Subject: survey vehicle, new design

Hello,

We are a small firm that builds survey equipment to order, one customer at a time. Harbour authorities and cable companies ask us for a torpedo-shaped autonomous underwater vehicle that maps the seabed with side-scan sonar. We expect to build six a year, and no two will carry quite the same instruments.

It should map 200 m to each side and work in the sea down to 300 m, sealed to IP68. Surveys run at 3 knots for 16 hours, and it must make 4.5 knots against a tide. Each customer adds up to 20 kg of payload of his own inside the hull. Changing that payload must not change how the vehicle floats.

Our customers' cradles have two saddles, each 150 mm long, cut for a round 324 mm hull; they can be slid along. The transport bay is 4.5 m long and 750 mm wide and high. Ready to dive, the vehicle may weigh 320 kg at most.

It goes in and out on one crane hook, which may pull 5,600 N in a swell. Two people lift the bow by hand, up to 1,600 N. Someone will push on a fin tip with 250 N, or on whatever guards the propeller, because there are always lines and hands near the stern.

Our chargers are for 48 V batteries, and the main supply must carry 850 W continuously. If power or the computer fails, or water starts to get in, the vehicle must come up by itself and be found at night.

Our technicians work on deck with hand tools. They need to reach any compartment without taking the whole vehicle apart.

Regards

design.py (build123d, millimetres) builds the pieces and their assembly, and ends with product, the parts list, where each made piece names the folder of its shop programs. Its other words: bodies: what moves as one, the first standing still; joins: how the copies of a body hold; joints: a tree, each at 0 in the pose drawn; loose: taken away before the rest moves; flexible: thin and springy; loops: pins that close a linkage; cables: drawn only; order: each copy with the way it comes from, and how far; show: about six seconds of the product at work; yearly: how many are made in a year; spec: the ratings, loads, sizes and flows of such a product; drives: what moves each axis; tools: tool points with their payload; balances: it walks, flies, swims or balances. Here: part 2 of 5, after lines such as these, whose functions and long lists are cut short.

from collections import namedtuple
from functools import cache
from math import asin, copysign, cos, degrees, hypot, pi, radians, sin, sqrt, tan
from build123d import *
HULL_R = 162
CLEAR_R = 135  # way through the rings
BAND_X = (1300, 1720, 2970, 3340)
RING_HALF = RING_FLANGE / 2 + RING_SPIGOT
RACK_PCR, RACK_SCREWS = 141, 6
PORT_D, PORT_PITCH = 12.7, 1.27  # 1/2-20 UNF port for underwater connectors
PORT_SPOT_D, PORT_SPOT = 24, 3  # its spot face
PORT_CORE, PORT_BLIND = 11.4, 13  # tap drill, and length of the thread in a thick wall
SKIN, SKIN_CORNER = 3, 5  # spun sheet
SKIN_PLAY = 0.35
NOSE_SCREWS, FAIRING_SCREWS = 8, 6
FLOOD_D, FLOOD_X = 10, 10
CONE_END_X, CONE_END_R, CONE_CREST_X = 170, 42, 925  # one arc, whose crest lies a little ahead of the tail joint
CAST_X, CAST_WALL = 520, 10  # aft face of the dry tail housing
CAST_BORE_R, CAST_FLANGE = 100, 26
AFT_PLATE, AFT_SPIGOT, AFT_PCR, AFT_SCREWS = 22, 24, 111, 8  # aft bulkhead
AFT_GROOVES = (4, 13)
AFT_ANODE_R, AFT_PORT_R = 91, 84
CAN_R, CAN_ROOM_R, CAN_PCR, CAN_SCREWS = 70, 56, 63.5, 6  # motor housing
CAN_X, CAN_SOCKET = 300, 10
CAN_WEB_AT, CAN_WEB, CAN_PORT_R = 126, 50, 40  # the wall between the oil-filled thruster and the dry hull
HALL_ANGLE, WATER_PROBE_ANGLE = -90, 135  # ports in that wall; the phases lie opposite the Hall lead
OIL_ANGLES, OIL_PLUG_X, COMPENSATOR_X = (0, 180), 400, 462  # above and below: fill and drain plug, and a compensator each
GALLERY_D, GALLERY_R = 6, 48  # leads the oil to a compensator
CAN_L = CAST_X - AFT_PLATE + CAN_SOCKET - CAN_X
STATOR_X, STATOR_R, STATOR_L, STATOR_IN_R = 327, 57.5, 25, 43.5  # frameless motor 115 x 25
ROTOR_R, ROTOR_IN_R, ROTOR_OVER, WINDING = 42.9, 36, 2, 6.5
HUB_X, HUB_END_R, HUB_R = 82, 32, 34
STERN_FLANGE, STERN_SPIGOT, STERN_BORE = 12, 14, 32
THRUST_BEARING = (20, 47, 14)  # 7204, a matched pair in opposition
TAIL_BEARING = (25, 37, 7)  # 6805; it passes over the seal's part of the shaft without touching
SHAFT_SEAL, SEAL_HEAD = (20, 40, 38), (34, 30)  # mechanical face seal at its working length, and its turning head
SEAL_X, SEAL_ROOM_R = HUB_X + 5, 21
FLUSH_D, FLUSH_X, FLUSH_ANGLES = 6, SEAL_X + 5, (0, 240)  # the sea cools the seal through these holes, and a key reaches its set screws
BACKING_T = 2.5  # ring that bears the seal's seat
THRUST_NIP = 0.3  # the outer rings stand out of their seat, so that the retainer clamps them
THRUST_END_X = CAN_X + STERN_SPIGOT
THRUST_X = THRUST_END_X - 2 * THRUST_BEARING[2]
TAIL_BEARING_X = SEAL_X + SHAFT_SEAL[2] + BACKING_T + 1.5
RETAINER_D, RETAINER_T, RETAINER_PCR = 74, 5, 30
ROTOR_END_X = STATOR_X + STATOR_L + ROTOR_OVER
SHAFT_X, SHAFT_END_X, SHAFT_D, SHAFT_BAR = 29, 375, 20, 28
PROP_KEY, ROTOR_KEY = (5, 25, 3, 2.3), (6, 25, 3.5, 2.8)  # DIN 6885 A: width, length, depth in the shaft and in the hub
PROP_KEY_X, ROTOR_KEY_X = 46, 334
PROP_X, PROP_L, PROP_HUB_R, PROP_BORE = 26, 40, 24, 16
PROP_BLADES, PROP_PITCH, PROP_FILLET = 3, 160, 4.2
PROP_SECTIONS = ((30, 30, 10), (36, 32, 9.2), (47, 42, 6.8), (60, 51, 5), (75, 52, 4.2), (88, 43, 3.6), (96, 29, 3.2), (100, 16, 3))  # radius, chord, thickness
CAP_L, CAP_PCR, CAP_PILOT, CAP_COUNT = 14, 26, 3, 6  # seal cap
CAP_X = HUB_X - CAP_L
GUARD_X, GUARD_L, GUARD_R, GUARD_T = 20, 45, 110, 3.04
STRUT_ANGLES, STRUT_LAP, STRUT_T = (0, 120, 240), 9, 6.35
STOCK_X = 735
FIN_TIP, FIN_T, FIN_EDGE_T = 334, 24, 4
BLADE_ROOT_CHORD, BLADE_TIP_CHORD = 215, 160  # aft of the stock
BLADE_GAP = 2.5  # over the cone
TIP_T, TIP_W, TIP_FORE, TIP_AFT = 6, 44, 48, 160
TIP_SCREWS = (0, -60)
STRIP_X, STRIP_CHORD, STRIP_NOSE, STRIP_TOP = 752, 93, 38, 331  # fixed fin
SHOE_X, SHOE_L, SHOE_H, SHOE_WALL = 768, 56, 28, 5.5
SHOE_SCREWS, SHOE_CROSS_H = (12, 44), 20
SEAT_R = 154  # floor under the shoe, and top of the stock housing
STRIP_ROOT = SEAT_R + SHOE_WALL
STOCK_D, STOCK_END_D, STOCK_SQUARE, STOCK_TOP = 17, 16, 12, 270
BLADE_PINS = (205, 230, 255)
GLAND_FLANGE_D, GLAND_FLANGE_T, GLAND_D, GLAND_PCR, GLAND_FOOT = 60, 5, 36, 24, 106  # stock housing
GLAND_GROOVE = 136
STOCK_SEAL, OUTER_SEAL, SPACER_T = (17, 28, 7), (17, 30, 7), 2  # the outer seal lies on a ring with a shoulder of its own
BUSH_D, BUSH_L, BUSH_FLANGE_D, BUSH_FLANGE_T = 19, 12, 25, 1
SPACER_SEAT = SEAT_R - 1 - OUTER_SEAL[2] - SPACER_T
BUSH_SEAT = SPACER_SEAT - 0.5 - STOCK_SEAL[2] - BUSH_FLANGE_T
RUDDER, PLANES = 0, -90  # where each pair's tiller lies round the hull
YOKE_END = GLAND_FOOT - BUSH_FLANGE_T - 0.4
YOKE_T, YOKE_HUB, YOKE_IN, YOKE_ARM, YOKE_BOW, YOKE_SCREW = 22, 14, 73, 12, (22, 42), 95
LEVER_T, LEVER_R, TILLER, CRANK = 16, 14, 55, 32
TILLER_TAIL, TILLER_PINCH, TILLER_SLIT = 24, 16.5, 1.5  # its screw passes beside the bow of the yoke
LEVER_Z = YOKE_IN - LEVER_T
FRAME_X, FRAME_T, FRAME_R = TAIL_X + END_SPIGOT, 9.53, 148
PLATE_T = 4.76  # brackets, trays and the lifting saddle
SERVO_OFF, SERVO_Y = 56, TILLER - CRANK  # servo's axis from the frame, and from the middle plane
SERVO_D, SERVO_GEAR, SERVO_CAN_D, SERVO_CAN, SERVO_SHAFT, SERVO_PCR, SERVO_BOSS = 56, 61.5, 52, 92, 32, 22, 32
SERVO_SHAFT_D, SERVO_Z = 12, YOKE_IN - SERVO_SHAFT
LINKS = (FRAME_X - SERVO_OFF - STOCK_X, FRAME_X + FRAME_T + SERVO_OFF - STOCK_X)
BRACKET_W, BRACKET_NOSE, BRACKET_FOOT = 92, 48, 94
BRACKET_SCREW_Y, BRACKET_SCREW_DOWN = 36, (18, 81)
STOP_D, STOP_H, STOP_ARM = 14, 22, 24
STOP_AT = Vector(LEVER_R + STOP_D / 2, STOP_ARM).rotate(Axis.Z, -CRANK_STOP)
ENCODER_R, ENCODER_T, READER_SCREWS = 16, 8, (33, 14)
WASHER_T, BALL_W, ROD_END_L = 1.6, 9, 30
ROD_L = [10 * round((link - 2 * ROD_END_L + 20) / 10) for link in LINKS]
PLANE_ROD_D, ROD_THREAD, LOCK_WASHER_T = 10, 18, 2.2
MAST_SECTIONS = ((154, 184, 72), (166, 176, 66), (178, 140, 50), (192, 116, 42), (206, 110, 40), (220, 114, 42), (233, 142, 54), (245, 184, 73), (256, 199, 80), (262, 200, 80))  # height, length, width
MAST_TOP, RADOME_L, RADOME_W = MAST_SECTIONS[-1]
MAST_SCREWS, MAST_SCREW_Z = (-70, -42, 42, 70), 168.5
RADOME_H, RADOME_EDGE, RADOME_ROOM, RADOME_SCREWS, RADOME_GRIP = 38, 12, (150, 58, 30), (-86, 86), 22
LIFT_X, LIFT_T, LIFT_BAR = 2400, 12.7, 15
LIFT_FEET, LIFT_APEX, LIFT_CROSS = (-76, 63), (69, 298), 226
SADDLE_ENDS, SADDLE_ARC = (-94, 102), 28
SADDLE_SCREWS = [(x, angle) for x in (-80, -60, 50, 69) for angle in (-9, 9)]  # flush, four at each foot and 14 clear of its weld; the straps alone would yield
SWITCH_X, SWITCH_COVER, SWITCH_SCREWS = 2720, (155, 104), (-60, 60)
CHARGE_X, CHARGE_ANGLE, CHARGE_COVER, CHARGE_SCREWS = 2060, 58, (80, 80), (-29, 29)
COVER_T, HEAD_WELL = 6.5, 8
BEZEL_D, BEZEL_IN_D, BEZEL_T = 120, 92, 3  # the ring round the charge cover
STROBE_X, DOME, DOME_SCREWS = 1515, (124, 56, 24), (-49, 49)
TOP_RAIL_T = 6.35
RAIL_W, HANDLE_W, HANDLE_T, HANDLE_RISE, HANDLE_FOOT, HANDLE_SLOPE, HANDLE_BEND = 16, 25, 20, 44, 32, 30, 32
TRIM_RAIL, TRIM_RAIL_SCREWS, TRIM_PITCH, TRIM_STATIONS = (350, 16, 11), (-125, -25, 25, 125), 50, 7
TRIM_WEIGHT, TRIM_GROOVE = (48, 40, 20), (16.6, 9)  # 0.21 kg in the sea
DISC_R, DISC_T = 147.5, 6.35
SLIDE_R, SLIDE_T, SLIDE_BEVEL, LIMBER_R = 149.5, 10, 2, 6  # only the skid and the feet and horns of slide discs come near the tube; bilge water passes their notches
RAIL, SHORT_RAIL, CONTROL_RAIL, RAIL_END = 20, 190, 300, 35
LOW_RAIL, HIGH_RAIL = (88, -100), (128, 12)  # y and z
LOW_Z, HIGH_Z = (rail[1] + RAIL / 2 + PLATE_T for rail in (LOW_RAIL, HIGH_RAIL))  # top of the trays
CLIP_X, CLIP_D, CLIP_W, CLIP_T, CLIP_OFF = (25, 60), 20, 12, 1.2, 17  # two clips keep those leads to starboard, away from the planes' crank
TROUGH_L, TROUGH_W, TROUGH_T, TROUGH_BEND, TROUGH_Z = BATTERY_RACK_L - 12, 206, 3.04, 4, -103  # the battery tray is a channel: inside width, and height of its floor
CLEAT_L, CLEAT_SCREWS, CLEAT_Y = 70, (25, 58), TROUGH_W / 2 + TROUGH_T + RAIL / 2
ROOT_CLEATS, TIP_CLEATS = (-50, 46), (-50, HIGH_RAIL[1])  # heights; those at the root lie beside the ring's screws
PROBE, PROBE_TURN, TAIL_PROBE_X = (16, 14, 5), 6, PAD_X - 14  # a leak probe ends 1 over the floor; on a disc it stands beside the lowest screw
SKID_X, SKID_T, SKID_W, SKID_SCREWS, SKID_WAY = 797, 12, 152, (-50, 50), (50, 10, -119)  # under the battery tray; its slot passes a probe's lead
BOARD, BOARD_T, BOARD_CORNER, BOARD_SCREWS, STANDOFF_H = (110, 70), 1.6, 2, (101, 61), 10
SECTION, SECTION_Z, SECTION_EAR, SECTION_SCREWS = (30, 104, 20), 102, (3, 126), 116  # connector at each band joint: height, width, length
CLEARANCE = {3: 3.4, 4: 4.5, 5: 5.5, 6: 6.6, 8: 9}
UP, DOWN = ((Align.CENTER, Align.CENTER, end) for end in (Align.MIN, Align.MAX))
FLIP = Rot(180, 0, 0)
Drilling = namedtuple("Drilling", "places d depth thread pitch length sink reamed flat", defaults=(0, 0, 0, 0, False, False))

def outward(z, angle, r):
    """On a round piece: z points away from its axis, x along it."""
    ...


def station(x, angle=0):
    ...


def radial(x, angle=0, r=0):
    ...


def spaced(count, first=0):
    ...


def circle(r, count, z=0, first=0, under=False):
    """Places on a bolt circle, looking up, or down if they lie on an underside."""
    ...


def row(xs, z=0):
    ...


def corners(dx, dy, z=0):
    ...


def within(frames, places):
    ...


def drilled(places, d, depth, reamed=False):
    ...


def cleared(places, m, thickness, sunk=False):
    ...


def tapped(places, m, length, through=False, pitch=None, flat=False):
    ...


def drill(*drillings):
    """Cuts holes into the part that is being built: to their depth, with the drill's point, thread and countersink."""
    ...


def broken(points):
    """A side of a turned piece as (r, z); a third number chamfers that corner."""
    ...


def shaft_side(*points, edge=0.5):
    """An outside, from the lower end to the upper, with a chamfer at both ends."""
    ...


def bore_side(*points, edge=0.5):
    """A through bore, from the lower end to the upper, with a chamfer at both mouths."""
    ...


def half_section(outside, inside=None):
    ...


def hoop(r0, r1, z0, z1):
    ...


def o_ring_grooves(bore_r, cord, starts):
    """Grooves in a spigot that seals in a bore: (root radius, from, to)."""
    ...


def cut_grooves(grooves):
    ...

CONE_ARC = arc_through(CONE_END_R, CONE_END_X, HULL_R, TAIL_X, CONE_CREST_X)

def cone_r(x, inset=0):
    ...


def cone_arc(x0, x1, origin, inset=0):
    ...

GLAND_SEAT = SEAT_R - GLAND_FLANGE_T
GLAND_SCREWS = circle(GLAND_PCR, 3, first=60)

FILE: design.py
FAIRING_GAP, FAIRING_EYE = 0.8, 2 * HUB_R + 2
FAIRING_SCREW_X = CAST_X - AFT_PLATE / 2 - 1


def cone_place(x, angle, origin, inset=0):
    """Square to the cone, that far under its skin."""
    lean = degrees(asin((CONE_CREST_X - x) / CONE_ARC[1]))
    return outward(x - origin, angle, cone_r(x)) * Rot(0, -lean, 0) * Pos(0, 0, -inset)


def fairing_side(inset):
    """Its rim is trimmed square to the cone."""
    rim = cone_place(CAST_X - FAIRING_GAP, 0, CONE_END_X, inset).position
    with BuildSketch(Plane.XZ) as half:
        with BuildLine():
            arc = ThreePointArc(*cone_arc(CONE_END_X + inset, CONE_END_X + rim.Z, CONE_END_X, inset))
            Polyline(arc @ 1, (0, rim.Z + rim.X * (arc % 1).X / (arc % 1).Y), (0, inset), arc @ 0)
        make_face()
        fillet(half.vertices().group_by(Axis.Y)[0].sort_by(Axis.X)[-1], SKIN_CORNER - inset)
    return half.sketch


FAIRING_ANGLES = spaced(FAIRING_SCREWS)
FAIRING_SCREW_PLACES = [cone_place(FAIRING_SCREW_X, a, CONE_END_X) for a in FAIRING_ANGLES]
FAIRING_HOLES = [cleared(FAIRING_SCREW_PLACES, 4, SKIN), drilled([cone_place(COMPENSATOR_X, a, CONE_END_X) for a in (0, 170, 190)], FLOOD_D, 2 * SKIN)]


def make_tail_fairing():
    """Floods freely, so that the sea cools the motor; the upper hole shows a compensator's level pin."""
    with BuildPart() as fairing:
        revolve(fairing_side(0) - fairing_side(SKIN), Axis.Z)
        Cylinder(FAIRING_EYE / 2, 4 * SKIN, mode=Mode.SUBTRACT)
        drill(*FAIRING_HOLES)
    return fairing.part


AFT_X = CAST_X - AFT_PLATE
AFT_WEB = 12
AFT_OUTSIDE = shaft_side((cone_r(AFT_X, SKIN + SKIN_PLAY), 0), (cone_r(CAST_X, SKIN + SKIN_PLAY), AFT_PLATE, 0.5), (CAST_BORE_R - 0.05, AFT_PLATE), (CAST_BORE_R - 0.05, AFT_PLATE + AFT_SPIGOT), edge=1)
AFT_INSIDE = bore_side((CAN_R, 0), (CAN_R, CAN_SOCKET), (CAN_ROOM_R, CAN_SOCKET, 0.5), (CAN_ROOM_R, CAN_SOCKET + AFT_WEB, 0.5), (CAN_R + 2, CAN_SOCKET + AFT_WEB), (CAN_R + 2, AFT_PLATE + AFT_SPIGOT), edge=1)
AFT_SEALS = o_ring_grooves(CAST_BORE_R, 3.53, [AFT_PLATE + z for z in AFT_GROOVES])
AFT_SCREW_PLACES = circle(AFT_PCR, AFT_SCREWS, 0, 180 / AFT_SCREWS, under=True)
AFT_CAN_PLACES = circle(CAN_PCR, CAN_SCREWS, CAN_SOCKET + AFT_WEB)
AFT_ANODES = circle(AFT_ANODE_R, 2, 0, 90, under=True)
AFT_PORTS = circle(AFT_PORT_R, 1, 0, WATER_PROBE_ANGLE, under=True)  # for the water switch, clear of the compensators
AFT_HOLES = [cleared(AFT_SCREW_PLACES, 6, AFT_PLATE), cleared(AFT_CAN_PLACES, 5, AFT_WEB), tapped(AFT_ANODES, 6, 15),
             drilled(AFT_PORTS, PORT_CORE, AFT_PLATE + AFT_SPIGOT + 1), tapped(AFT_PORTS, PORT_D, PORT_BLIND, pitch=PORT_PITCH),
             tapped([cone_place(FAIRING_SCREW_X, a, AFT_X, SKIN + SKIN_PLAY) for a in FAIRING_ANGLES], 4, 11)]


def make_aft_bulkhead():
    with BuildPart() as bulkhead:
        revolve(half_section(AFT_OUTSIDE, AFT_INSIDE), Axis.Z)
        cut_grooves(AFT_SEALS)
        drill(*AFT_HOLES)
    return bulkhead.part


STATOR_SEAT = STATOR_X + STATOR_L - CAN_X
CAN_OUTSIDE = shaft_side((CAN_R - 0.04, 0), (CAN_R - 0.04, CAN_L), edge=1)
CAN_WEB_END = CAN_WEB_AT + CAN_WEB
CAN_AFT_ROOM = [(STATOR_R + 1.025, 0), (STATOR_R + 0.025, 1), (STATOR_R + 0.025, STATOR_SEAT), (CAN_ROOM_R, STATOR_SEAT), (CAN_ROOM_R, CAN_WEB_AT), (0, CAN_WEB_AT)]
CAN_FORE_ROOM = [(0, CAN_WEB_END), (CAN_ROOM_R, CAN_WEB_END), (CAN_ROOM_R, CAN_L - 1), (CAN_ROOM_R + 1, CAN_L)]
CAN_PORTS = [*circle(CAN_PORT_R, 2, CAN_WEB_AT, HALL_ANGLE, under=True), *circle(CAN_PORT_R, 1, CAN_WEB_AT, WATER_PROBE_ANGLE, under=True)]
OIL_PORTS, COMPENSATOR_PORTS = ([outward(x - CAN_X, a, CAN_R - PORT_SPOT) for a in OIL_ANGLES] for x in (OIL_PLUG_X, COMPENSATOR_X))
CAN_SEALS = o_ring_grooves(CAN_R, 2.62, [CAN_L - 7])
CAN_HOLES = [tapped(circle(CAN_PCR, CAN_SCREWS, 0, under=True) + circle(CAN_PCR, CAN_SCREWS, CAN_L), 5, 12), drilled(CAN_PORTS, PORT_CORE, CAN_WEB + 1), tapped(CAN_PORTS, PORT_D, PORT_BLIND, pitch=PORT_PITCH),
             drilled([Rot(0, 0, a) * Pos(GALLERY_R, 0, CAN_WEB_AT) * FLIP for a in OIL_ANGLES], GALLERY_D, COMPENSATOR_X - CAN_X - CAN_WEB_AT)]
CAN_SIDE_HOLES = [Drilling(within(OIL_PORTS + COMPENSATOR_PORTS, [Pos(0, 0, PORT_SPOT)]), PORT_SPOT_D, PORT_SPOT, flat=True), tapped(OIL_PORTS, PORT_D, CAN_R - CAN_ROOM_R - PORT_SPOT, True, PORT_PITCH),
                  drilled(COMPENSATOR_PORTS, PORT_CORE, CAN_R - GALLERY_R + GALLERY_D / 2), tapped(COMPENSATOR_PORTS, PORT_D, PORT_BLIND, pitch=PORT_PITCH)]


def make_motor_housing():
    """Motor, bearings and the back of the face seal run in oil, which the compensators keep 0.3 bar over the sea: what weeps, weeps outward."""
    with BuildPart() as housing:
        revolve(half_section(CAN_OUTSIDE, CAN_AFT_ROOM + CAN_FORE_ROOM), Axis.Z)
        cut_grooves(CAN_SEALS)
        drill(*CAN_SIDE_HOLES, *CAN_HOLES)
    return housing.part


STERN_L = THRUST_END_X - THRUST_NIP - HUB_X
STERN_FACE = CAN_X - HUB_X
SEAL_FACE = SEAL_X + SEAL_HEAD[1] - HUB_X
SEAL_SEAT = SEAL_X + SHAFT_SEAL[2] + BACKING_T - HUB_X
TAIL_BEARING_END = TAIL_BEARING_X + TAIL_BEARING[2] - HUB_X
STERN_OUTSIDE = shaft_side((HUB_END_R, 0), (HUB_R, CONE_END_X - HUB_X - 5), (HUB_R, STERN_FACE - STERN_FLANGE), (CAN_R, STERN_FACE - STERN_FLANGE, 0.5), (CAN_R, STERN_FACE, 0.5),
                           (STATOR_R - 0.02, STERN_FACE), (STATOR_R - 0.02, STERN_L), edge=1)
STERN_INSIDE = bore_side((SEAL_ROOM_R, 0), (SEAL_ROOM_R, SEAL_FACE - 3), (SHAFT_SEAL[1] / 2, SEAL_FACE), (SHAFT_SEAL[1] / 2, SEAL_SEAT),
                         (TAIL_BEARING[1] / 2, SEAL_SEAT, 0.4), (TAIL_BEARING[1] / 2, TAIL_BEARING_END + 2), (STERN_BORE / 2, TAIL_BEARING_END + 2),
                         (STERN_BORE / 2, THRUST_X - HUB_X - 2), (20, THRUST_X - HUB_X - 2), (20, THRUST_X - HUB_X), (THRUST_BEARING[1] / 2, THRUST_X - HUB_X), (THRUST_BEARING[1] / 2, STERN_L), edge=0.8)
STERN_SEALS = o_ring_grooves(STATOR_R + 0.025, 2.62, [STERN_FACE + 5])
STERN_SCREW_PLACES = circle(CAN_PCR, CAN_SCREWS, STERN_FACE - STERN_FLANGE, under=True)
STERN_HOLES = [cleared(circle(CAN_PCR, CAN_SCREWS, STERN_FACE), 5, STERN_FLANGE), tapped(circle(RETAINER_PCR, 4, STERN_L), 4, 10), tapped(circle(CAP_PCR, CAP_COUNT, 0, 180 / CAP_COUNT, under=True), 4, 12.5),
               drilled([outward(FLUSH_X - HUB_X, a, HUB_R) for a in FLUSH_ANGLES], FLUSH_D, HUB_R - SEAL_ROOM_R + 1)]


def make_stern_tube():
    with BuildPart() as tube:
        revolve(half_section(STERN_OUTSIDE, STERN_INSIDE), Axis.Z)
        cut_grooves(STERN_SEALS)
        drill(*STERN_HOLES)
    return tube.part


BACKING_OUTSIDE = [(SHAFT_SEAL[1] / 2 - 0.05, 0), (SHAFT_SEAL[1] / 2 - 0.05, BACKING_T)]
BACKING_INSIDE = [(SHAFT_D / 2 + 0.3, 0), (SHAFT_D / 2 + 0.3, BACKING_T)]


def make_backing_ring():
    with BuildPart() as ring:
        revolve(half_section(BACKING_OUTSIDE, BACKING_INSIDE), Axis.Z)
    return ring.part


RETAINER_OUTSIDE = shaft_side((RETAINER_D / 2, 0), (RETAINER_D / 2, RETAINER_T))
RETAINER_INSIDE = bore_side((20, 0), (20, RETAINER_T))
RETAINER_SCREWS = circle(RETAINER_PCR, 4, RETAINER_T)
RETAINER_HOLES = [cleared(RETAINER_SCREWS, 4, RETAINER_T, sunk=True)]


def make_bearing_retainer():
    with BuildPart() as retainer:
        revolve(half_section(RETAINER_OUTSIDE, RETAINER_INSIDE), Axis.Z)
        drill(*RETAINER_HOLES)
    return retainer.part


SHAFT_L = SHAFT_END_X - SHAFT_X
NUT_D, NUT_PITCH = 16, 1.5  # rotor nut
SHAFT_STEPS = [x - SHAFT_X for x in (PROP_X + PROP_L, TAIL_BEARING_X + TAIL_BEARING[2], THRUST_X, ROTOR_END_X - 4)]
JOURNAL_R, JOURNAL_AT = TAIL_BEARING[0] / 2, TAIL_BEARING_X - 0.7 - SHAFT_X
SHAFT_OUTSIDE = shaft_side((PROP_BORE / 2 - 0.015, 0), (PROP_BORE / 2 - 0.015, SHAFT_STEPS[0]), (SHAFT_D / 2, SHAFT_STEPS[0], 0.6), (SHAFT_D / 2, JOURNAL_AT), (JOURNAL_R, JOURNAL_AT, 0.5),
                           (JOURNAL_R, SHAFT_STEPS[1]), (SHAFT_BAR / 2, SHAFT_STEPS[1], 0.3), (SHAFT_BAR / 2, SHAFT_STEPS[2], 0.3), (SHAFT_D / 2, SHAFT_STEPS[2]),
                           (SHAFT_D / 2, SHAFT_STEPS[3], 0.6), (NUT_D / 2, SHAFT_STEPS[3]), (NUT_D / 2, SHAFT_L), edge=1)
SHAFT_RELIEF = (NUT_D / 2 - 1.1, SHAFT_STEPS[3], SHAFT_STEPS[3] + 3.15)
SHAFT_KEYS = ((PROP_KEY, PROP_KEY_X, PROP_BORE / 2), (ROTOR_KEY, ROTOR_KEY_X, SHAFT_D / 2))
SHAFT_HOLES = [tapped([Pos() * FLIP], 6, 15)]


def make_propeller_shaft():
    """Its bearing seats are k5, drawn at their nominal size"""
    with BuildPart() as shaft:
        revolve(half_section(SHAFT_OUTSIDE), Axis.Z)
        cut_grooves([SHAFT_RELIEF])
        for (width, length, depth, _), x, r in SHAFT_KEYS:
            with BuildSketch(Plane(outward(x - SHAFT_X, 0, r - depth))):
                SlotOverall(length, width)
            extrude(amount=width, mode=Mode.SUBTRACT)
        drill(*SHAFT_HOLES)
    return shaft.part


def keyway(key, bore_r, length):
    Box(bore_r + key[3], key[0], length, align=(Align.MIN, Align.CENTER, Align.MIN), mode=Mode.SUBTRACT)


ROTOR_HUB_L = ROTOR_END_X - THRUST_END_X
ROTOR_SEAT = STATOR_X - ROTOR_OVER - THRUST_END_X
ROTOR_HUB_OUTSIDE = shaft_side((15, 0), (15, ROTOR_SEAT - 4), (ROTOR_IN_R + 2, ROTOR_SEAT - 4, 0.5), (ROTOR_IN_R + 2, ROTOR_SEAT, 0.3), (ROTOR_IN_R - 0.015, ROTOR_SEAT), (ROTOR_IN_R - 0.015, ROTOR_HUB_L))
ROTOR_HUB_INSIDE = bore_side((SHAFT_D / 2 + 0.01, 0), (SHAFT_D / 2 + 0.01, ROTOR_HUB_L))


def make_rotor_hub():
    """The nut draws it against the thrust bearings' inner rings."""
    with BuildPart() as hub:
        revolve(half_section(ROTOR_HUB_OUTSIDE, ROTOR_HUB_INSIDE), Axis.Z)
        keyway(ROTOR_KEY, SHAFT_D / 2, ROTOR_HUB_L)
    return hub.part


def blade_section(r, chord, thickness):
    """Two arcs with round edges, at the pitch's angle."""
    edge = thickness / 4
    end = chord / 2 - 0.8 * edge
    with BuildSketch(Plane((r, 0, PROP_L / 2), x_dir=(0, 2 * pi * r, PROP_PITCH), z_dir=(1, 0, 0))) as section:
        with BuildLine():
            for way in (1, -1):
                flank = ThreePointArc((way * end, way * edge), (0, way * thickness / 2), (-way * end, way * edge))
                TangentArc(flank @ 1, (-way * end, -way * edge), tangent=flank % 1)
        make_face()
    return section.sketch


def make_propeller():
    """Three blades of even pitch; turning right-handed about the hull's x drives the vehicle ahead."""
    blades = [[Rot(0, 0, a) * blade_section(*size) for size in PROP_SECTIONS] for a in spaced(PROP_BLADES)]
    with BuildPart() as propeller:
        Cylinder(PROP_HUB_R, PROP_L, align=UP, rotation=(0, 0, 180 / PROP_BLADES))
        for sections in blades:
            extrude(sections[0], -14)  # the shank, into the hub
        fillet(propeller.edges().filter_by(GeomType.BSPLINE), PROP_FILLET)
        for sections in blades:
            loft(sections)
        Cylinder(PROP_BORE / 2, PROP_L, align=UP, mode=Mode.SUBTRACT)
        chamfer(propeller.edges().filter_by(GeomType.CIRCLE).filter_by(lambda edge: edge.radius < PROP_BORE), 0.5)
        keyway(PROP_KEY, PROP_BORE / 2, PROP_L)
    return propeller.part


SPINNER_SEAT, SPINNER_PILOT = 9, 2
SPINNER_OUTSIDE = [(9, 0), (15, 6), (20, 14), (PROP_HUB_R, PROP_X - 1), (PROP_HUB_R, PROP_X), (PROP_BORE / 2 - 0.05, PROP_X), (PROP_BORE / 2 - 0.05, PROP_X + SPINNER_PILOT)]
SPINNER_INSIDE = [(5.5, 0), (5.5, SPINNER_SEAT), (3.3, SPINNER_SEAT), (3.3, PROP_X + SPINNER_PILOT)]


def make_spinner():
    with BuildPart() as spinner:
        revolve(half_section(SPINNER_OUTSIDE, SPINNER_INSIDE), Axis.Z)
    return spinner.part


CAP_OUTSIDE = shaft_side((HUB_END_R, 0), (HUB_END_R, CAP_L, 0.5), (SEAL_ROOM_R - 0.03, CAP_L), (SEAL_ROOM_R - 0.03, CAP_L + CAP_PILOT))
CAP_INSIDE = bore_side((12, 0), (12, CAP_L + CAP_PILOT))
CAP_SCREWS = circle(CAP_PCR, CAP_COUNT, 0, 180 / CAP_COUNT, under=True)
CAP_HOLES = [cleared(CAP_SCREWS, 4, CAP_L, sunk=True)]


def make_seal_cap():
    """Covers the shaft seal and carries the guard; its pilot takes a knock on the ring."""
    with BuildPart() as cap:
        revolve(half_section(CAP_OUTSIDE, CAP_INSIDE), Axis.Z)
        drill(*CAP_HOLES)
    return cap.part


def make_guard_ring():
    with BuildPart() as ring:
        revolve(hoop(GUARD_R - GUARD_T, GUARD_R, 0, GUARD_L), Axis.Z)
    return ring.part


@cache
def make_guard_strut():
    """x along the hull, y away from its axis."""
    front, inside = GUARD_X + GUARD_L, GUARD_R - GUARD_T - 0.1
    with BuildPart() as strut:
        with BuildSketch():
            Polygon((CAP_X + 0.5, HUB_END_R), (HUB_X - 0.5, HUB_END_R), (HUB_X - 3, 75), (front + 4, inside), (front - STRUT_LAP, inside), (CAP_X - 2, 75), align=None)
        extrude(amount=STRUT_T / 2, both=True)
    return strut.part


# ================================================================ fins and steering gear; z counts from the hull's axis along the stock

BLADE_ROOT = cone_r(STOCK_X - BLADE_ROOT_CHORD, -BLADE_GAP)
BLADE_FLAT_X = -GLAND_FLANGE_D / 2 - 2  # the root is square where it lies over the stock housing
BLADE_FOOT = SEAT_R + 4.5


def blade_chord(z):
    return BLADE_ROOT_CHORD + (BLADE_TIP_CHORD - BLADE_ROOT_CHORD) * (z - BLADE_ROOT) / (FIN_TIP - BLADE_ROOT)


def across(z, half, x=0):
    return Pos(x, -half, z) * Rot(90, 0, 0)


BLADE_HOLES = [drilled([Pos(0, 0, BLADE_FOOT) * FLIP], STOCK_D, STOCK_TOP - BLADE_FOOT + 2), drilled([across(z, FIN_T / 2) for z in BLADE_PINS], 5, FIN_T + 1), tapped(row(TIP_SCREWS, FIN_TIP), 4, 13)]


def under_blade():
    """The root follows the cone."""
    aft = -BLADE_ROOT_CHORD - 5
    with BuildSketch(Plane.XZ) as under:
        with BuildLine():
            root = ThreePointArc((aft, cone_r(STOCK_X + aft, -BLADE_GAP)), (aft / 2, cone_r(STOCK_X + aft / 2, -BLADE_GAP - 1)), (BLADE_FLAT_X, BLADE_FOOT))
            Polyline(root @ 1, (FIN_T, BLADE_FOOT), (FIN_T, 0), (aft, 0), root @ 0)
        make_face()
    return under.sketch


@cache
def make_blade():
    with BuildPart() as blade:
        for z in (BLADE_ROOT - 2, FIN_TIP):
            with BuildSketch(Plane.XY.offset(z)):
                with BuildLine():
                    nose = ThreePointArc((0, -FIN_T / 2), (FIN_T / 2, 0), (0, FIN_T / 2))
                    Polyline(nose @ 1, (-blade_chord(z), FIN_EDGE_T / 2), (-blade_chord(z), -FIN_EDGE_T / 2), nose @ 0)
                make_face()
        loft(ruled=True)
        extrude(under_blade(), FIN_T, both=True, mode=Mode.SUBTRACT)
        drill(*BLADE_HOLES)
    return blade.part


TIP_HOLES = [cleared(row(TIP_SCREWS, TIP_T), 4, TIP_T, sunk=True)]


@cache
def make_tip_plate():
    with BuildPart() as plate:
        with BuildSketch() as outline:
            with BuildLine():
                for side in (-1, 1):
                    ThreePointArc((TIP_FORE - 10, side * 10), (-20, side * TIP_W / 2), (6 - TIP_AFT, side * 6))
                ThreePointArc((TIP_FORE - 10, -10), (TIP_FORE - 3, 0), (TIP_FORE - 10, 10))
                ThreePointArc((6 - TIP_AFT, -6), (1 - TIP_AFT, 0), (6 - TIP_AFT, 6))
            make_face()
        extrude(amount=TIP_T)
        drill(*TIP_HOLES)
    return plate.part


STRIP_T = FIN_T - 0.2
SHOE_W = FIN_T + 2 * SHOE_WALL
STRIP_SCREW_X = [SHOE_X - STRIP_X + x for x in SHOE_SCREWS]
STRIP_H = STRIP_TOP - STRIP_ROOT
STRIP_HOLES = [cleared([across(SHOE_CROSS_H - SHOE_WALL, STRIP_T / 2, x) for x in STRIP_SCREW_X], 5, STRIP_T), drilled([Pos(x, 0, 0) * FLIP for x in STRIP_SCREW_X], 10.5, 6.5)]


@cache
def make_fixed_fin():
    """The foil's nose, ahead of the blade; the heads of the shoe's screws locate it."""
    with BuildPart() as fin:
        with BuildSketch():
            Rectangle(STRIP_CHORD - STRIP_NOSE, STRIP_T, align=(Align.MIN, Align.CENTER))
            with Locations((STRIP_CHORD - STRIP_NOSE, 0)):
                Ellipse(STRIP_NOSE, STRIP_T / 2)
        extrude(amount=STRIP_H)
        drill(*STRIP_HOLES)
    return fin.part


SHOE_CROSS = [across(SHOE_CROSS_H, SHOE_W / 2, x) for x in SHOE_SCREWS]
SHOE_HOLES = [cleared([Pos(x, 0, 0) * FLIP for x in SHOE_SCREWS], 6, SHOE_WALL), cleared(SHOE_CROSS, 5, SHOE_WALL), tapped([place * Pos(0, 0, -SHOE_W) * FLIP for place in SHOE_CROSS], 5, SHOE_WALL, through=True)]

@cache
def make_fin_shoe():
    with BuildPart() as shoe:
        with BuildSketch(Plane.YZ):
            Rectangle(SHOE_W, SHOE_H, align=(Align.CENTER, Align.MIN))
            with Locations((0, SHOE_WALL)):
                Rectangle(FIN_T, SHOE_H, align=(Align.CENTER, Align.MIN), mode=Mode.SUBTRACT)
        extrude(amount=SHOE_L)
        drill(*SHOE_HOLES)
    return shoe.part


def from_aft(z, half):
    return Pos(-half, 0, z) * Rot(0, -90, 0)


STOCK_OUTSIDE = broken([(0, LEVER_Z), (STOCK_END_D / 2, LEVER_Z, 2.5), (STOCK_END_D / 2, YOKE_END), (STOCK_D / 2 - 0.015, YOKE_END + 1.5), (STOCK_D / 2 - 0.015, STOCK_TOP, 0.8), (0, STOCK_TOP)])[1:-1]
STOCK_FLATS = STOCK_SQUARE - 0.04
STOCK_HOLES = [tapped([from_aft(YOKE_SCREW, STOCK_FLATS / 2)], 5, STOCK_SQUARE, through=True), drilled([across(z, STOCK_D / 2) for z in BLADE_PINS], 5, STOCK_D + 1)]


@cache
def make_fin_stock():
    """Its pointed square finds tiller and yoke and carries the torque; the shoulder bears the sea's thrust."""
    with BuildPart() as stock:
        revolve(half_section(STOCK_OUTSIDE), Axis.Z)
        with BuildSketch():
            Circle(STOCK_D)
            Rectangle(STOCK_FLATS, STOCK_FLATS, mode=Mode.SUBTRACT)
        extrude(amount=YOKE_END, mode=Mode.SUBTRACT)
        drill(*STOCK_HOLES)
    return stock.part


GLAND_OUTSIDE = shaft_side((GLAND_D / 2 - 0.03, GLAND_FOOT), (GLAND_D / 2 - 0.03, GLAND_SEAT), (GLAND_FLANGE_D / 2, GLAND_SEAT, 0.4), (GLAND_FLANGE_D / 2, SEAT_R), edge=0.8)
GLAND_INSIDE = bore_side((BUSH_D / 2, GLAND_FOOT), (BUSH_D / 2, BUSH_SEAT, 0.4), (BUSH_FLANGE_D / 2 + 0.5, BUSH_SEAT), (BUSH_FLANGE_D / 2 + 0.5, BUSH_SEAT + BUSH_FLANGE_T),
                         (STOCK_SEAL[1] / 2, BUSH_SEAT + BUSH_FLANGE_T), (STOCK_SEAL[1] / 2, SPACER_SEAT, 0.3), (OUTER_SEAL[1] / 2, SPACER_SEAT), (OUTER_SEAL[1] / 2, SEAT_R))
GLAND_SEALS = o_ring_grooves(GLAND_D / 2, 2.62, [GLAND_GROOVE])
GLAND_HOLES = [cleared(within([Pos(0, 0, SEAT_R)], GLAND_SCREWS), 4, GLAND_FLANGE_T, sunk=True)]


@cache
def make_stock_housing():
    with BuildPart() as housing:
        revolve(half_section(GLAND_OUTSIDE, GLAND_INSIDE), Axis.Z)
        cut_grooves(GLAND_SEALS)
        drill(*GLAND_HOLES)
    return housing.part


SPACER_OUTSIDE = [(OUTER_SEAL[1] / 2 - 0.05, 0), (OUTER_SEAL[1] / 2 - 0.05, SPACER_T)]
SPACER_INSIDE = [(STOCK_D / 2 + 0.2, 0), (STOCK_D / 2 + 0.2, SPACER_T)]


@cache
def make_seal_spacer():
    with BuildPart() as spacer:
        revolve(half_section(SPACER_OUTSIDE, SPACER_INSIDE), Axis.Z)
    return spacer.part


YOKE_HOLES = [cleared([from_aft(side * YOKE_SCREW, YOKE_HUB) for side in (-1, 1)], 5, 2 * YOKE_HUB)]


@cache
def make_yoke():
    """Joins opposite stocks; its bow passes round the other yoke."""
    arm = YOKE_IN + YOKE_ARM
    half = [(YOKE_BOW[1], arm), (YOKE_HUB, arm), (YOKE_HUB, YOKE_END), (-YOKE_HUB, YOKE_END), (-YOKE_HUB, YOKE_IN), (YOKE_BOW[0], YOKE_IN)]
    with BuildPart() as yoke:
        with BuildSketch(Plane.XZ) as outline:
            Polygon(*half, *[(x, -z) for x, z in half[::-1]], align=None)
            fillet(outline.vertices().group_by(Axis.X)[-1], 16)
            fillet([v for v in outline.vertices() if (round(v.X), round(abs(v.Y))) in ((YOKE_BOW[0], YOKE_IN), (YOKE_HUB, arm))], 5.5)
        extrude(amount=YOKE_T / 2, both=True)
        Box(STOCK_SQUARE, STOCK_SQUARE, 2 * YOKE_END, mode=Mode.SUBTRACT)
        drill(*YOKE_HOLES)
    return yoke.part


def link_thread(radius):
    return tapped([Pos(0, radius, LEVER_T)], 6, LEVER_T, through=True)


def lever_outline(radius):
    with BuildSketch() as outline:
        with Locations((0, radius / 2)):
            SlotCenterToCenter(radius, 2 * LEVER_R, rotation=90)
    return outline.sketch


TILLER_SCREW = Pos(0, -TILLER_PINCH) * from_aft(LEVER_T / 2, LEVER_R)
TILLER_SIDE_HOLES = [cleared([TILLER_SCREW], 5, LEVER_R - 1), tapped([TILLER_SCREW * Pos(0, 0, -2 * LEVER_R) * FLIP], 5, LEVER_R - 3, through=True)]
CRANK_HOLES = [drilled([Pos(0, 0, LEVER_T)], SERVO_SHAFT_D, LEVER_T + 2, reamed=True), link_thread(CRANK)]
CRANK_SIDE_HOLE = tapped([across(LEVER_T / 2, LEVER_R)], 8, LEVER_R - SERVO_SHAFT_D / 2, through=True)


@cache
def make_tiller():
    """A screw from astern pinches it on the stock's square."""
    with BuildPart() as tiller:
        with BuildSketch():
            add(lever_outline(TILLER))
            Rectangle(2 * LEVER_R, TILLER_TAIL, align=(Align.CENTER, Align.MAX))
            Rectangle(STOCK_SQUARE, STOCK_SQUARE, mode=Mode.SUBTRACT)
            Rectangle(TILLER_SLIT, TILLER_TAIL, align=(Align.CENTER, Align.MAX), mode=Mode.SUBTRACT)
        extrude(amount=LEVER_T)
        drill(link_thread(TILLER), *TILLER_SIDE_HOLES)
    return tiller.part


@cache
def make_crank():
    with BuildPart() as crank:
        extrude(lever_outline(CRANK), LEVER_T)
        drill(*CRANK_HOLES, CRANK_SIDE_HOLE)
    return crank.part


PLANE_ROD_L = ROD_L[1]
ROD_OUTSIDE = shaft_side((3, 0), (3, ROD_THREAD), (PLANE_ROD_D / 2, ROD_THREAD, 0.5), (PLANE_ROD_D / 2, PLANE_ROD_L - ROD_THREAD, 0.5), (3, PLANE_ROD_L - ROD_THREAD), (3, PLANE_ROD_L), edge=0.7)
ROD_RELIEFS = [(2.3, z, z + 2) for z in (ROD_THREAD - 2, PLANE_ROD_L - ROD_THREAD)]


def make_plane_rod():
    """Thick between its M6 ends, since it is long enough to buckle."""
    with BuildPart() as rod:
        revolve(half_section(ROD_OUTSIDE), Axis.Z)
        cut_grooves(ROD_RELIEFS)
    return rod.part


STOP_HOLE = tapped([Pos() * FLIP], 6, 14)


@cache
def make_stop_post():
    with BuildPart() as post:
        Cylinder(STOP_D / 2, STOP_H, align=UP)
        drill(STOP_HOLE)
    return post.part


# The bracket's z = 0 is the gear motor's face; its foot stands at +x.
SERVO_SCREWS = circle(SERVO_PCR, 4, PLATE_T, 45)
BRACKET_SCREWS = [Pos(SERVO_OFF - PLATE_T, side * BRACKET_SCREW_Y, -down) * Rot(0, -90, 0) for side in (-1, 1) for down in BRACKET_SCREW_DOWN]
READER_PLACES = [Pos(side * READER_SCREWS[1], -READER_SCREWS[0], PLATE_T) for side in (-1, 1)]
STOP_SCREWS = [Pos(side * STOP_AT.X, STOP_AT.Y) * FLIP for side in (-1, 1)]
BRACKET_HOLES = [cleared(SERVO_SCREWS, 5, PLATE_T, sunk=True), cleared(BRACKET_SCREWS, 5, PLATE_T), tapped(within([Pos(), Rot(0, 0, 180)], READER_PLACES), 3, PLATE_T, through=True),
                 cleared(within([Pos(), Rot(0, 0, 180)], STOP_SCREWS), 6, PLATE_T, sunk=True)]
BRACKET_BEND, BRACKET_EYE = 6, SERVO_BOSS + 0.6


@cache
def make_servo_bracket():
    with BuildPart() as bracket:
        with BuildSketch(Plane.XZ) as side:
            inner = SERVO_OFF - PLATE_T
            Polygon((-BRACKET_NOSE, 0), (inner, 0), (inner, -BRACKET_FOOT), (SERVO_OFF, -BRACKET_FOOT), (SERVO_OFF, PLATE_T), (-BRACKET_NOSE, PLATE_T), align=None)
            fillet(side.vertices().sort_by_distance((SERVO_OFF, PLATE_T, 0))[0], BRACKET_BEND + PLATE_T)
            fillet(side.vertices().sort_by_distance((inner, 0, 0))[0], BRACKET_BEND)
        extrude(amount=BRACKET_W / 2, both=True)
        Cylinder(BRACKET_EYE / 2, 3 * PLATE_T, mode=Mode.SUBTRACT)
        drill(*BRACKET_HOLES)
    return bracket.part


STEERING = [radial(STOCK_X, a) for a in (RUDDER, PLANES)]
SERVOS = [frame * Pos(link, SERVO_Y, SERVO_Z) for frame, link in zip(STEERING, LINKS)]
BRACKETS = [SERVOS[0], SERVOS[1] * Rot(0, 0, 180)]
FRAME_SCREWS = circle(RACK_PCR, RACK_SCREWS, FRAME_T)
RAIL_AT = [(side * y, z) for y, z in (LOW_RAIL, HIGH_RAIL) for side in (-1, 1)]
ROOT_AT, TIP_AT = ([(side * CLEAT_Y, z) for z in heights for side in (-1, 1)] for heights in (ROOT_CLEATS, TIP_CLEATS))
RAIL_SCREWS, ROOT_SCREWS, TIP_CLEAT_SCREWS = ([Pos(z, y, 0) * FLIP for y, z in ends] for ends in (RAIL_AT, ROOT_AT, TIP_AT))
RING_PROBE = Pos(-RACK_PCR, 0, RING_HALF)
DISC_PROBE, FRAME_PROBE, SLIDE_PROBE = (Rot(0, 0, -PROBE_TURN) * Pos(-RACK_PCR, 0, z) for z in (DISC_T, FRAME_T, SLIDE_T))
FRAME_HOLES = [cleared(FRAME_SCREWS, 5, FRAME_T), cleared(RAIL_SCREWS, 6, FRAME_T, sunk=True), tapped([FRAME_PROBE], 5, FRAME_T, through=True),
               tapped([Pos(*tuple((station(FRAME_X).inverse() * place).position)[:2], FRAME_T) for place in within(BRACKETS, BRACKET_SCREWS)], 5, FRAME_T, through=True)]


def make_tail_frame():
    """A servo stands on each face, and the control rack on the fore one; the planes' link and the cables pass through the windows."""
    with BuildPart() as frame:
        with BuildSketch() as outline:
            Circle(CLEAR_R - 8)
            with Locations((-10, -10)):
                Rectangle(120, 122, mode=Mode.SUBTRACT)
            Rectangle(2 * FRAME_R, 26, mode=Mode.SUBTRACT)
            Rectangle(26, 2 * FRAME_R, mode=Mode.SUBTRACT)
            with Locations(*[(z, y) for y, z in RAIL_AT]):
                Circle(0.8 * RAIL, mode=Mode.SUBTRACT)
            fillet(outline.vertices(), 6)
        Cylinder(FRAME_R, FRAME_T, align=UP)
        extrude(amount=FRAME_T, mode=Mode.SUBTRACT)
        drill(*FRAME_HOLES)
    return frame.part


# ================================================================ outside fittings; z counts from the hull's axis, x along it

def cut_hull(r=HULL_R):
    Cylinder(r, 1000, rotation=(0, 90, 0), mode=Mode.SUBTRACT)


def screw_wells(xs, seat):
    """M4 holes whose heads bear at the height seat."""
    with Locations(*row(xs, seat)):
        Cylinder(CLEARANCE[4] / 2, 100, align=DOWN, mode=Mode.SUBTRACT)
        Cylinder(HEAD_WELL / 2, 200, align=UP, mode=Mode.SUBTRACT)


def make_antenna_mast():
    """Hollow for the penetrator and its leads; it floods through two holes on the port side"""
    with BuildPart() as mast:
        for z, length, width in MAST_SECTIONS:
            with BuildSketch(Plane.XY.offset(z)):
                SlotOverall(length, width)
        loft()
        cut_hull()
        with BuildSketch():
            SlotOverall(64, 26)
        extrude(amount=MAST_TOP, mode=Mode.SUBTRACT)
        with Locations(*[Pos(0, 0, z) * Rot(-90, 0, 0) for z in (MAST_SCREW_Z, MAST_TOP - 7)]):
            Cylinder(2, RADOME_W, align=UP, mode=Mode.SUBTRACT)
        screw_wells(MAST_SCREWS, MAST_SCREW_Z)
        with Locations(*row(RADOME_SCREWS, MAST_TOP)):
            Cylinder(2.5, 10, align=DOWN, mode=Mode.SUBTRACT)  # for heat-set inserts
    return mast.part


def radome_room():
    with BuildSketch() as room:
        SlotOverall(*RADOME_ROOM[:2])
    return room.sketch


def make_radome():
    with BuildPart() as radome:
        with BuildSketch():
            SlotOverall(RADOME_L, RADOME_W)
        extrude(amount=RADOME_H)
        fillet(radome.edges().group_by(Axis.Z)[-1], RADOME_EDGE)
        extrude(radome_room(), RADOME_ROOM[2], mode=Mode.SUBTRACT)
        screw_wells(RADOME_SCREWS, RADOME_GRIP)
    return radome.part


def make_cover(size, screws):
    """An oval that lies on the hull, with a bevelled rim and a pocket for the fitting under it."""
    top = HULL_R + COVER_T
    with BuildPart() as cover:
        Cylinder(top, size[0] + 2, rotation=(0, 90, 0))
        with BuildPart(mode=Mode.INTERSECT):
            for z, less in ((HULL_R - 14, -5), (top + 1, 3)):
                with BuildSketch(Plane.XY.offset(z)):
                    Ellipse(size[0] / 2 - less, size[1] / 2 - less)
            loft()
        cut_hull()
        Cylinder(PORT_SPOT_D / 2, top - 2, align=UP, mode=Mode.SUBTRACT)
        drill(cleared(row(screws, top), 4, COVER_T, sunk=True))
    return cover.part


def make_switch_cover():
    return make_cover(SWITCH_COVER, SWITCH_SCREWS)


def make_charge_cover():
    return make_cover(CHARGE_COVER, CHARGE_SCREWS)


def make_charge_bezel():
    """Bedded on the hull; it guards the cover's edge, and leaves room to lift it."""
    with BuildPart() as bezel:
        Cylinder(HULL_R + BEZEL_T, BEZEL_D + 2, rotation=(0, 90, 0))
        revolve(hoop(BEZEL_IN_D / 2, BEZEL_D / 2, 0, 2 * HULL_R), Axis.Z, mode=Mode.INTERSECT)
        cut_hull()
    return bezel.part


def make_strobe_dome():
    """Of translucent resin; the lamp stands in its bore."""
    length, width, height = DOME
    with BuildPart() as dome:
        with BuildSketch(Plane.XY.offset(HULL_R - 4)):
            Ellipse(length / 2, width / 2)
            split(bisect_by=Plane.XZ)
        revolve(axis=Axis((0, 0, HULL_R - 4), (1, 0, 0)))
        cut_hull()
        Cylinder(PORT_SPOT_D / 2 + 2, HULL_R + height - 6, align=UP, mode=Mode.SUBTRACT)
        screw_wells(DOME_SCREWS, HULL_R + COVER_T)
    return dome.part


SADDLE_R = HULL_R + PLATE_T
SADDLE_HOLES = cleared([Rot(angle, 0, 0) * Pos(x, 0, SADDLE_R) for x, angle in SADDLE_SCREWS], 5, PLATE_T, sunk=True)


def make_lifting_saddle():
    with BuildPart() as saddle:
        with BuildSketch(Plane.XZ.rotated((SADDLE_ARC / -2, 0, 0))):
            with Locations((SADDLE_ENDS[0], HULL_R)):
                Rectangle(SADDLE_ENDS[1] - SADDLE_ENDS[0], PLATE_T, align=Align.MIN)
        revolve(axis=Axis.X, revolution_arc=SADDLE_ARC)
        drill(SADDLE_HOLES)
    return saddle.part


def make_lifting_frame():
    """Lies flat: y counts from the hull's axis. It is ahead of the centre of gravity, so the vehicle hangs tail down, along the long leg."""
    feet = [Vector(x, HULL_R - 2) for x in LIFT_FEET]
    apex = Vector(LIFT_APEX)
    cross = [foot + (apex - foot) * ((LIFT_CROSS - foot.Y) / (apex.Y - foot.Y)) for foot in feet]
    with BuildPart() as frame:
        with BuildSketch() as outline:
            for a, b in (*[(foot - (apex - foot).normalized() * LIFT_BAR, apex) for foot in feet], cross):
                SlotCenterPoint((a + b) / 2, b, LIFT_BAR)
            Rectangle(1000, 2 * SADDLE_R, mode=Mode.SUBTRACT)
            fillet([v for v in outline.vertices() if SADDLE_R + 1 < v.Y < apex.Y - LIFT_BAR], 4)
        extrude(amount=LIFT_T / 2, both=True)
    return frame.part


RAIL_SPAN, HANDLE_SPAN = BAND_X[1] - BAND_X[0], BAND_X[3] - BAND_X[2]
TOP_RAIL_HOLES = cleared(row((-RAIL_SPAN / 2, RAIL_SPAN / 2), TOP_RAIL_T), 5, TOP_RAIL_T)


def make_top_rail():
    with BuildPart() as rail:
        with BuildSketch():
            SlotCenterToCenter(RAIL_SPAN + 10, RAIL_W)
        extrude(amount=TOP_RAIL_T)
        drill(TOP_RAIL_HOLES)
    return rail.part


HANDLE_END = HANDLE_SPAN / 2 + 16
HANDLE_SEAT = HANDLE_T - WASHER_T  # the washers lie in recesses, so that the screws reach 5 into the band
HANDLE_HOLES = cleared(row((-HANDLE_SPAN / 2, HANDLE_SPAN / 2), HANDLE_SEAT), 8, HANDLE_SEAT)
HANDLE_RECESSES = Drilling(row((-HANDLE_SPAN / 2, HANDLE_SPAN / 2), HANDLE_T), 18, WASHER_T, flat=True)
HANDLE_KNEES = (HANDLE_SPAN / 2 - HANDLE_FOOT, HANDLE_SPAN / 2 - HANDLE_FOOT - HANDLE_RISE / tan(radians(HANDLE_SLOPE)))  # corners of its middle line


def make_bow_handle():
    half = [(HANDLE_END, HANDLE_T / 2), (HANDLE_KNEES[0], HANDLE_T / 2), (HANDLE_KNEES[1], HANDLE_T / 2 + HANDLE_RISE)]
    with BuildPart() as handle:
        with BuildLine(Plane.XZ) as path:
            FilletPolyline(*half, *[(-x, z) for x, z in half[::-1]], radius=HANDLE_BEND + HANDLE_T / 2)
        with BuildSketch(Plane.YZ.offset(HANDLE_END)):
            Rectangle(HANDLE_W, HANDLE_T, align=(Align.CENTER, Align.MIN))
        sweep(path=path.wire())
        drill(HANDLE_HOLES, HANDLE_RECESSES)
    return handle.part


TRIM_PLACES = row([(k - (TRIM_STATIONS - 1) / 2) * TRIM_PITCH for k in range(TRIM_STATIONS)], TRIM_RAIL[2])
TRIM_RAIL_HOLES = [cleared(row(TRIM_RAIL_SCREWS, TRIM_RAIL[2]), 4, TRIM_RAIL[2], sunk=True), tapped(TRIM_PLACES, 6, TRIM_RAIL[2], through=True)]
TRIM_TOP = TRIM_WEIGHT[2] - TRIM_GROOVE[1]
TRIM_HOLE = cleared([Pos(0, 0, TRIM_TOP)], 6, TRIM_TOP, sunk=True)


@cache
def make_trim_rail():
    """Bedded in sealant; it takes the wear of trimming off the hull's blind threads"""
    with BuildPart() as rail:
        Box(*TRIM_RAIL, align=UP)
        drill(*TRIM_RAIL_HOLES)
    return rail.part


@cache
def make_trim_weight():
    """Straddles its rail, whose top is z = 0; one screw moves it, with the hull shut"""
    with BuildPart() as weight:
        with BuildSketch(Plane.YZ):
            with Locations((0, TRIM_TOP)):
                Rectangle(*TRIM_WEIGHT[1:], align=(Align.CENTER, Align.MAX))
            Rectangle(*TRIM_GROOVE, align=(Align.CENTER, Align.MAX), mode=Mode.SUBTRACT)
        extrude(amount=TRIM_WEIGHT[0] / 2, both=True)
        drill(TRIM_HOLE)
    return weight.part


# ================================================================ racks; a disc's x is up and its z looks into the rack

DISC_SCREWS = circle(RACK_PCR, RACK_SCREWS, DISC_T)
DISC_HOLES, BATTERY_DISC_HOLES = ([cleared(DISC_SCREWS, 5, DISC_T), cleared(ends, 6, DISC_T, sunk=True), tapped([DISC_PROBE], 5, DISC_T, through=True)] for ends in (RAIL_SCREWS, ROOT_SCREWS))
SLIDE_HOLES = [cleared(RAIL_SCREWS, 6, SLIDE_T, sunk=True)]
BATTERY_SLIDE_HOLES = [cleared(TIP_CLEAT_SCREWS, 6, SLIDE_T, sunk=True), tapped([SLIDE_PROBE], 5, SLIDE_T, through=True)]


def make_rack_disc():
    with BuildPart() as disc:
        Cylinder(DISC_R, DISC_T, align=UP)
        with BuildSketch() as windows:
            Circle(CLEAR_R - 5)
            with Locations((HIGH_RAIL[1], 0)):
                Rectangle(RAIL + 12, 2 * DISC_R, mode=Mode.SUBTRACT)
            with Locations((LOW_Z + 2, 0)):
                Rectangle(DISC_R, 2 * DISC_R, align=(Align.MAX, Align.CENTER), mode=Mode.SUBTRACT)
            fillet(windows.vertices(), 10)
        extrude(amount=DISC_T, mode=Mode.SUBTRACT)
        drill(*DISC_HOLES)
    return disc.part


def make_battery_disc():
    """The battery tray's end bears on it below, and the upper cleats pull on it beside the ring's screws."""
    with BuildPart() as disc:
        Cylinder(DISC_R, DISC_T, align=UP)
        with BuildSketch() as window:
            Circle(CLEAR_R - 5)
            with Locations((TROUGH_Z + 4, 0)):
                Rectangle(2 * DISC_R, TROUGH_W - 16, align=(Align.MIN, Align.CENTER), mode=Mode.INTERSECT)
            fillet(window.vertices(), 10)
        extrude(amount=DISC_T, mode=Mode.SUBTRACT)
        drill(*BATTERY_DISC_HOLES)
    return disc.part


def bevel_foot(thickness):
    for z, way in ((0, 1), (thickness, -1)):
        revolve(half_section([(SLIDE_R + 1, z), (SLIDE_R + 1, z + way * (SLIDE_BEVEL + 1))], [(SLIDE_R - SLIDE_BEVEL, z), (SLIDE_R, z + way * SLIDE_BEVEL)]), Axis.Z, mode=Mode.SUBTRACT)


def make_slide(reach, heights, holes):
    """The free end of a rack, with lugs for the rails at that reach. Its foot and two horns bear in the tube every way; top and flanks are open, so that the leads of the fittings in the wall pass it."""
    sill, wide, bar = LOW_Z + 2, 2 * LOW_RAIL[0] + RAIL, RAIL + 12
    high = HIGH_RAIL[1] - bar / 2 - sill
    with BuildPart() as disc:
        with BuildSketch():
            Circle(SLIDE_R)
            Rectangle(2 * HULL_R, wide, mode=Mode.INTERSECT)
            with Locations(*row(heights)):
                RectangleRounded(RAIL + 8, 2 * reach + RAIL + 4, 4)
            with Locations((sill + high / 2, 0)):
                RectangleRounded(high, wide - 2 * RAIL, 10, mode=Mode.SUBTRACT)
            with Locations((HIGH_RAIL[1] + bar / 2 + SLIDE_R / 2, 0)):
                RectangleRounded(SLIDE_R, wide - 3 * RAIL, 10, mode=Mode.SUBTRACT)
            with Locations((-SLIDE_R, 0)):
                Circle(LIMBER_R, mode=Mode.SUBTRACT)
        extrude(amount=SLIDE_T)
        bevel_foot(SLIDE_T)
        drill(*holes)
    return disc.part


@cache
def make_slide_disc():
    return make_slide(HIGH_RAIL[0], HIGH_RAIL[1:], SLIDE_HOLES)


def make_battery_slide_disc():
    return make_slide(CLEAT_Y, TIP_CLEATS, BATTERY_SLIDE_HOLES)


PLUG_PLATE_SCREWS = [Rot(0, 0, a) * Pos(RACK_PCR, 0, DISC_T) for a in (-360 / RACK_SCREWS, 0, 360 / RACK_SCREWS)]
SECTION_SCREW_PLACES = [Pos(0, side * SECTION_SCREWS / 2, 0) for side in (-1, 1)]
PLUG_PLATE_HOLES = [cleared(PLUG_PLATE_SCREWS, 5, DISC_T), tapped(within([Pos(SECTION_Z, 0, DISC_T)], SECTION_SCREW_PLACES), 4, DISC_T, through=True)]


@cache
def make_plug_plate():
    """An arch on a joint ring, which carries the connector of that joint."""
    low = SECTION_Z - SECTION[0] / 2 - 7
    with BuildPart() as plate:
        with BuildSketch():
            Circle(DISC_R)
            Circle(CLEAR_R - 3, mode=Mode.SUBTRACT)
            with Locations((low, 0)):
                Rectangle(CLEAR_R - low - 3, SECTION_EAR[1] + 2, align=(Align.MIN, Align.CENTER))
            with Locations((RACK_PCR / 2 - 12, 0)):
                Rectangle(DISC_R, 2 * DISC_R, align=(Align.MIN, Align.CENTER), mode=Mode.INTERSECT)
            with Locations((SECTION_Z, 0)):
                Rectangle(SECTION[0] + 0.6, SECTION[1] + 0.6, mode=Mode.SUBTRACT)
        extrude(amount=DISC_T)
        drill(*PLUG_PLATE_HOLES)
    return plate.part


SKID_TOP = TROUGH_Z - TROUGH_T
SKID_HOLES = [tapped([Pos(SKID_TOP, y, SKID_T / 2) * Rot(0, 90, 0) for y in SKID_SCREWS], 5, 15)]


def make_skid():
    """Sets the batteries' weight down on the tube."""
    with BuildPart() as skid:
        with BuildSketch():
            Circle(SLIDE_R)
            with Locations((SKID_TOP, 0)):
                Rectangle(SLIDE_R, SKID_W, align=(Align.MAX, Align.CENTER), mode=Mode.INTERSECT)
            with Locations((-SLIDE_R, 0)):
                Circle(2 * LIMBER_R, mode=Mode.SUBTRACT)
            with Locations((SKID_WAY[2], 0)):
                SlotOverall(*SKID_WAY[:2], rotation=90, mode=Mode.SUBTRACT)
        extrude(amount=SKID_T)
        bevel_foot(SKID_T)
        drill(*SKID_HOLES)
    return skid.part


def rail_holes(length):
    """The tray lies on its fore end, and two clips on what is left of a long one."""
    stations = [*CLIP_X * (length > SHORT_RAIL), length - SHORT_RAIL + RAIL_END, length - RAIL_END]
    return [tapped([Rot(0, -90, 0), Pos(length, 0, 0) * Rot(0, 90, 0)], 6, 16), tapped(row(stations, RAIL / 2), 5, 14)]


CLEAT_HOLES = [tapped([Rot(0, -90, 0)], 6, 16), tapped(row([RAIL_END], RAIL / 2), 5, 14), tapped([across(0, RAIL / 2, x) for x in CLEAT_SCREWS], 6, RAIL, through=True)]


def make_rail(length, holes):
    with BuildPart() as rail:
        Box(length, RAIL, RAIL, align=(Align.MIN, Align.CENTER, Align.CENTER))
        drill(*holes)
    return rail.part


@cache
def make_short_rail():
    return make_rail(SHORT_RAIL, rail_holes(SHORT_RAIL))


@cache
def make_control_rail():
    return make_rail(CONTROL_RAIL, rail_holes(CONTROL_RAIL))


@cache
def make_tray_cleat():
    """Joins a wall of the battery tray to a disc, to the power deck, or to both."""
    return make_rail(CLEAT_L, CLEAT_HOLES)


def board_corners(at, z=0):
    return within([Pos(at[0], at[1], z) * Rot(0, 0, at[2])], corners(*BOARD_SCREWS))


# A tray's x counts from its aft end, and its top is z = 0.
Tray = namedtuple("Tray", "x length rail units boards way", defaults=((), None))
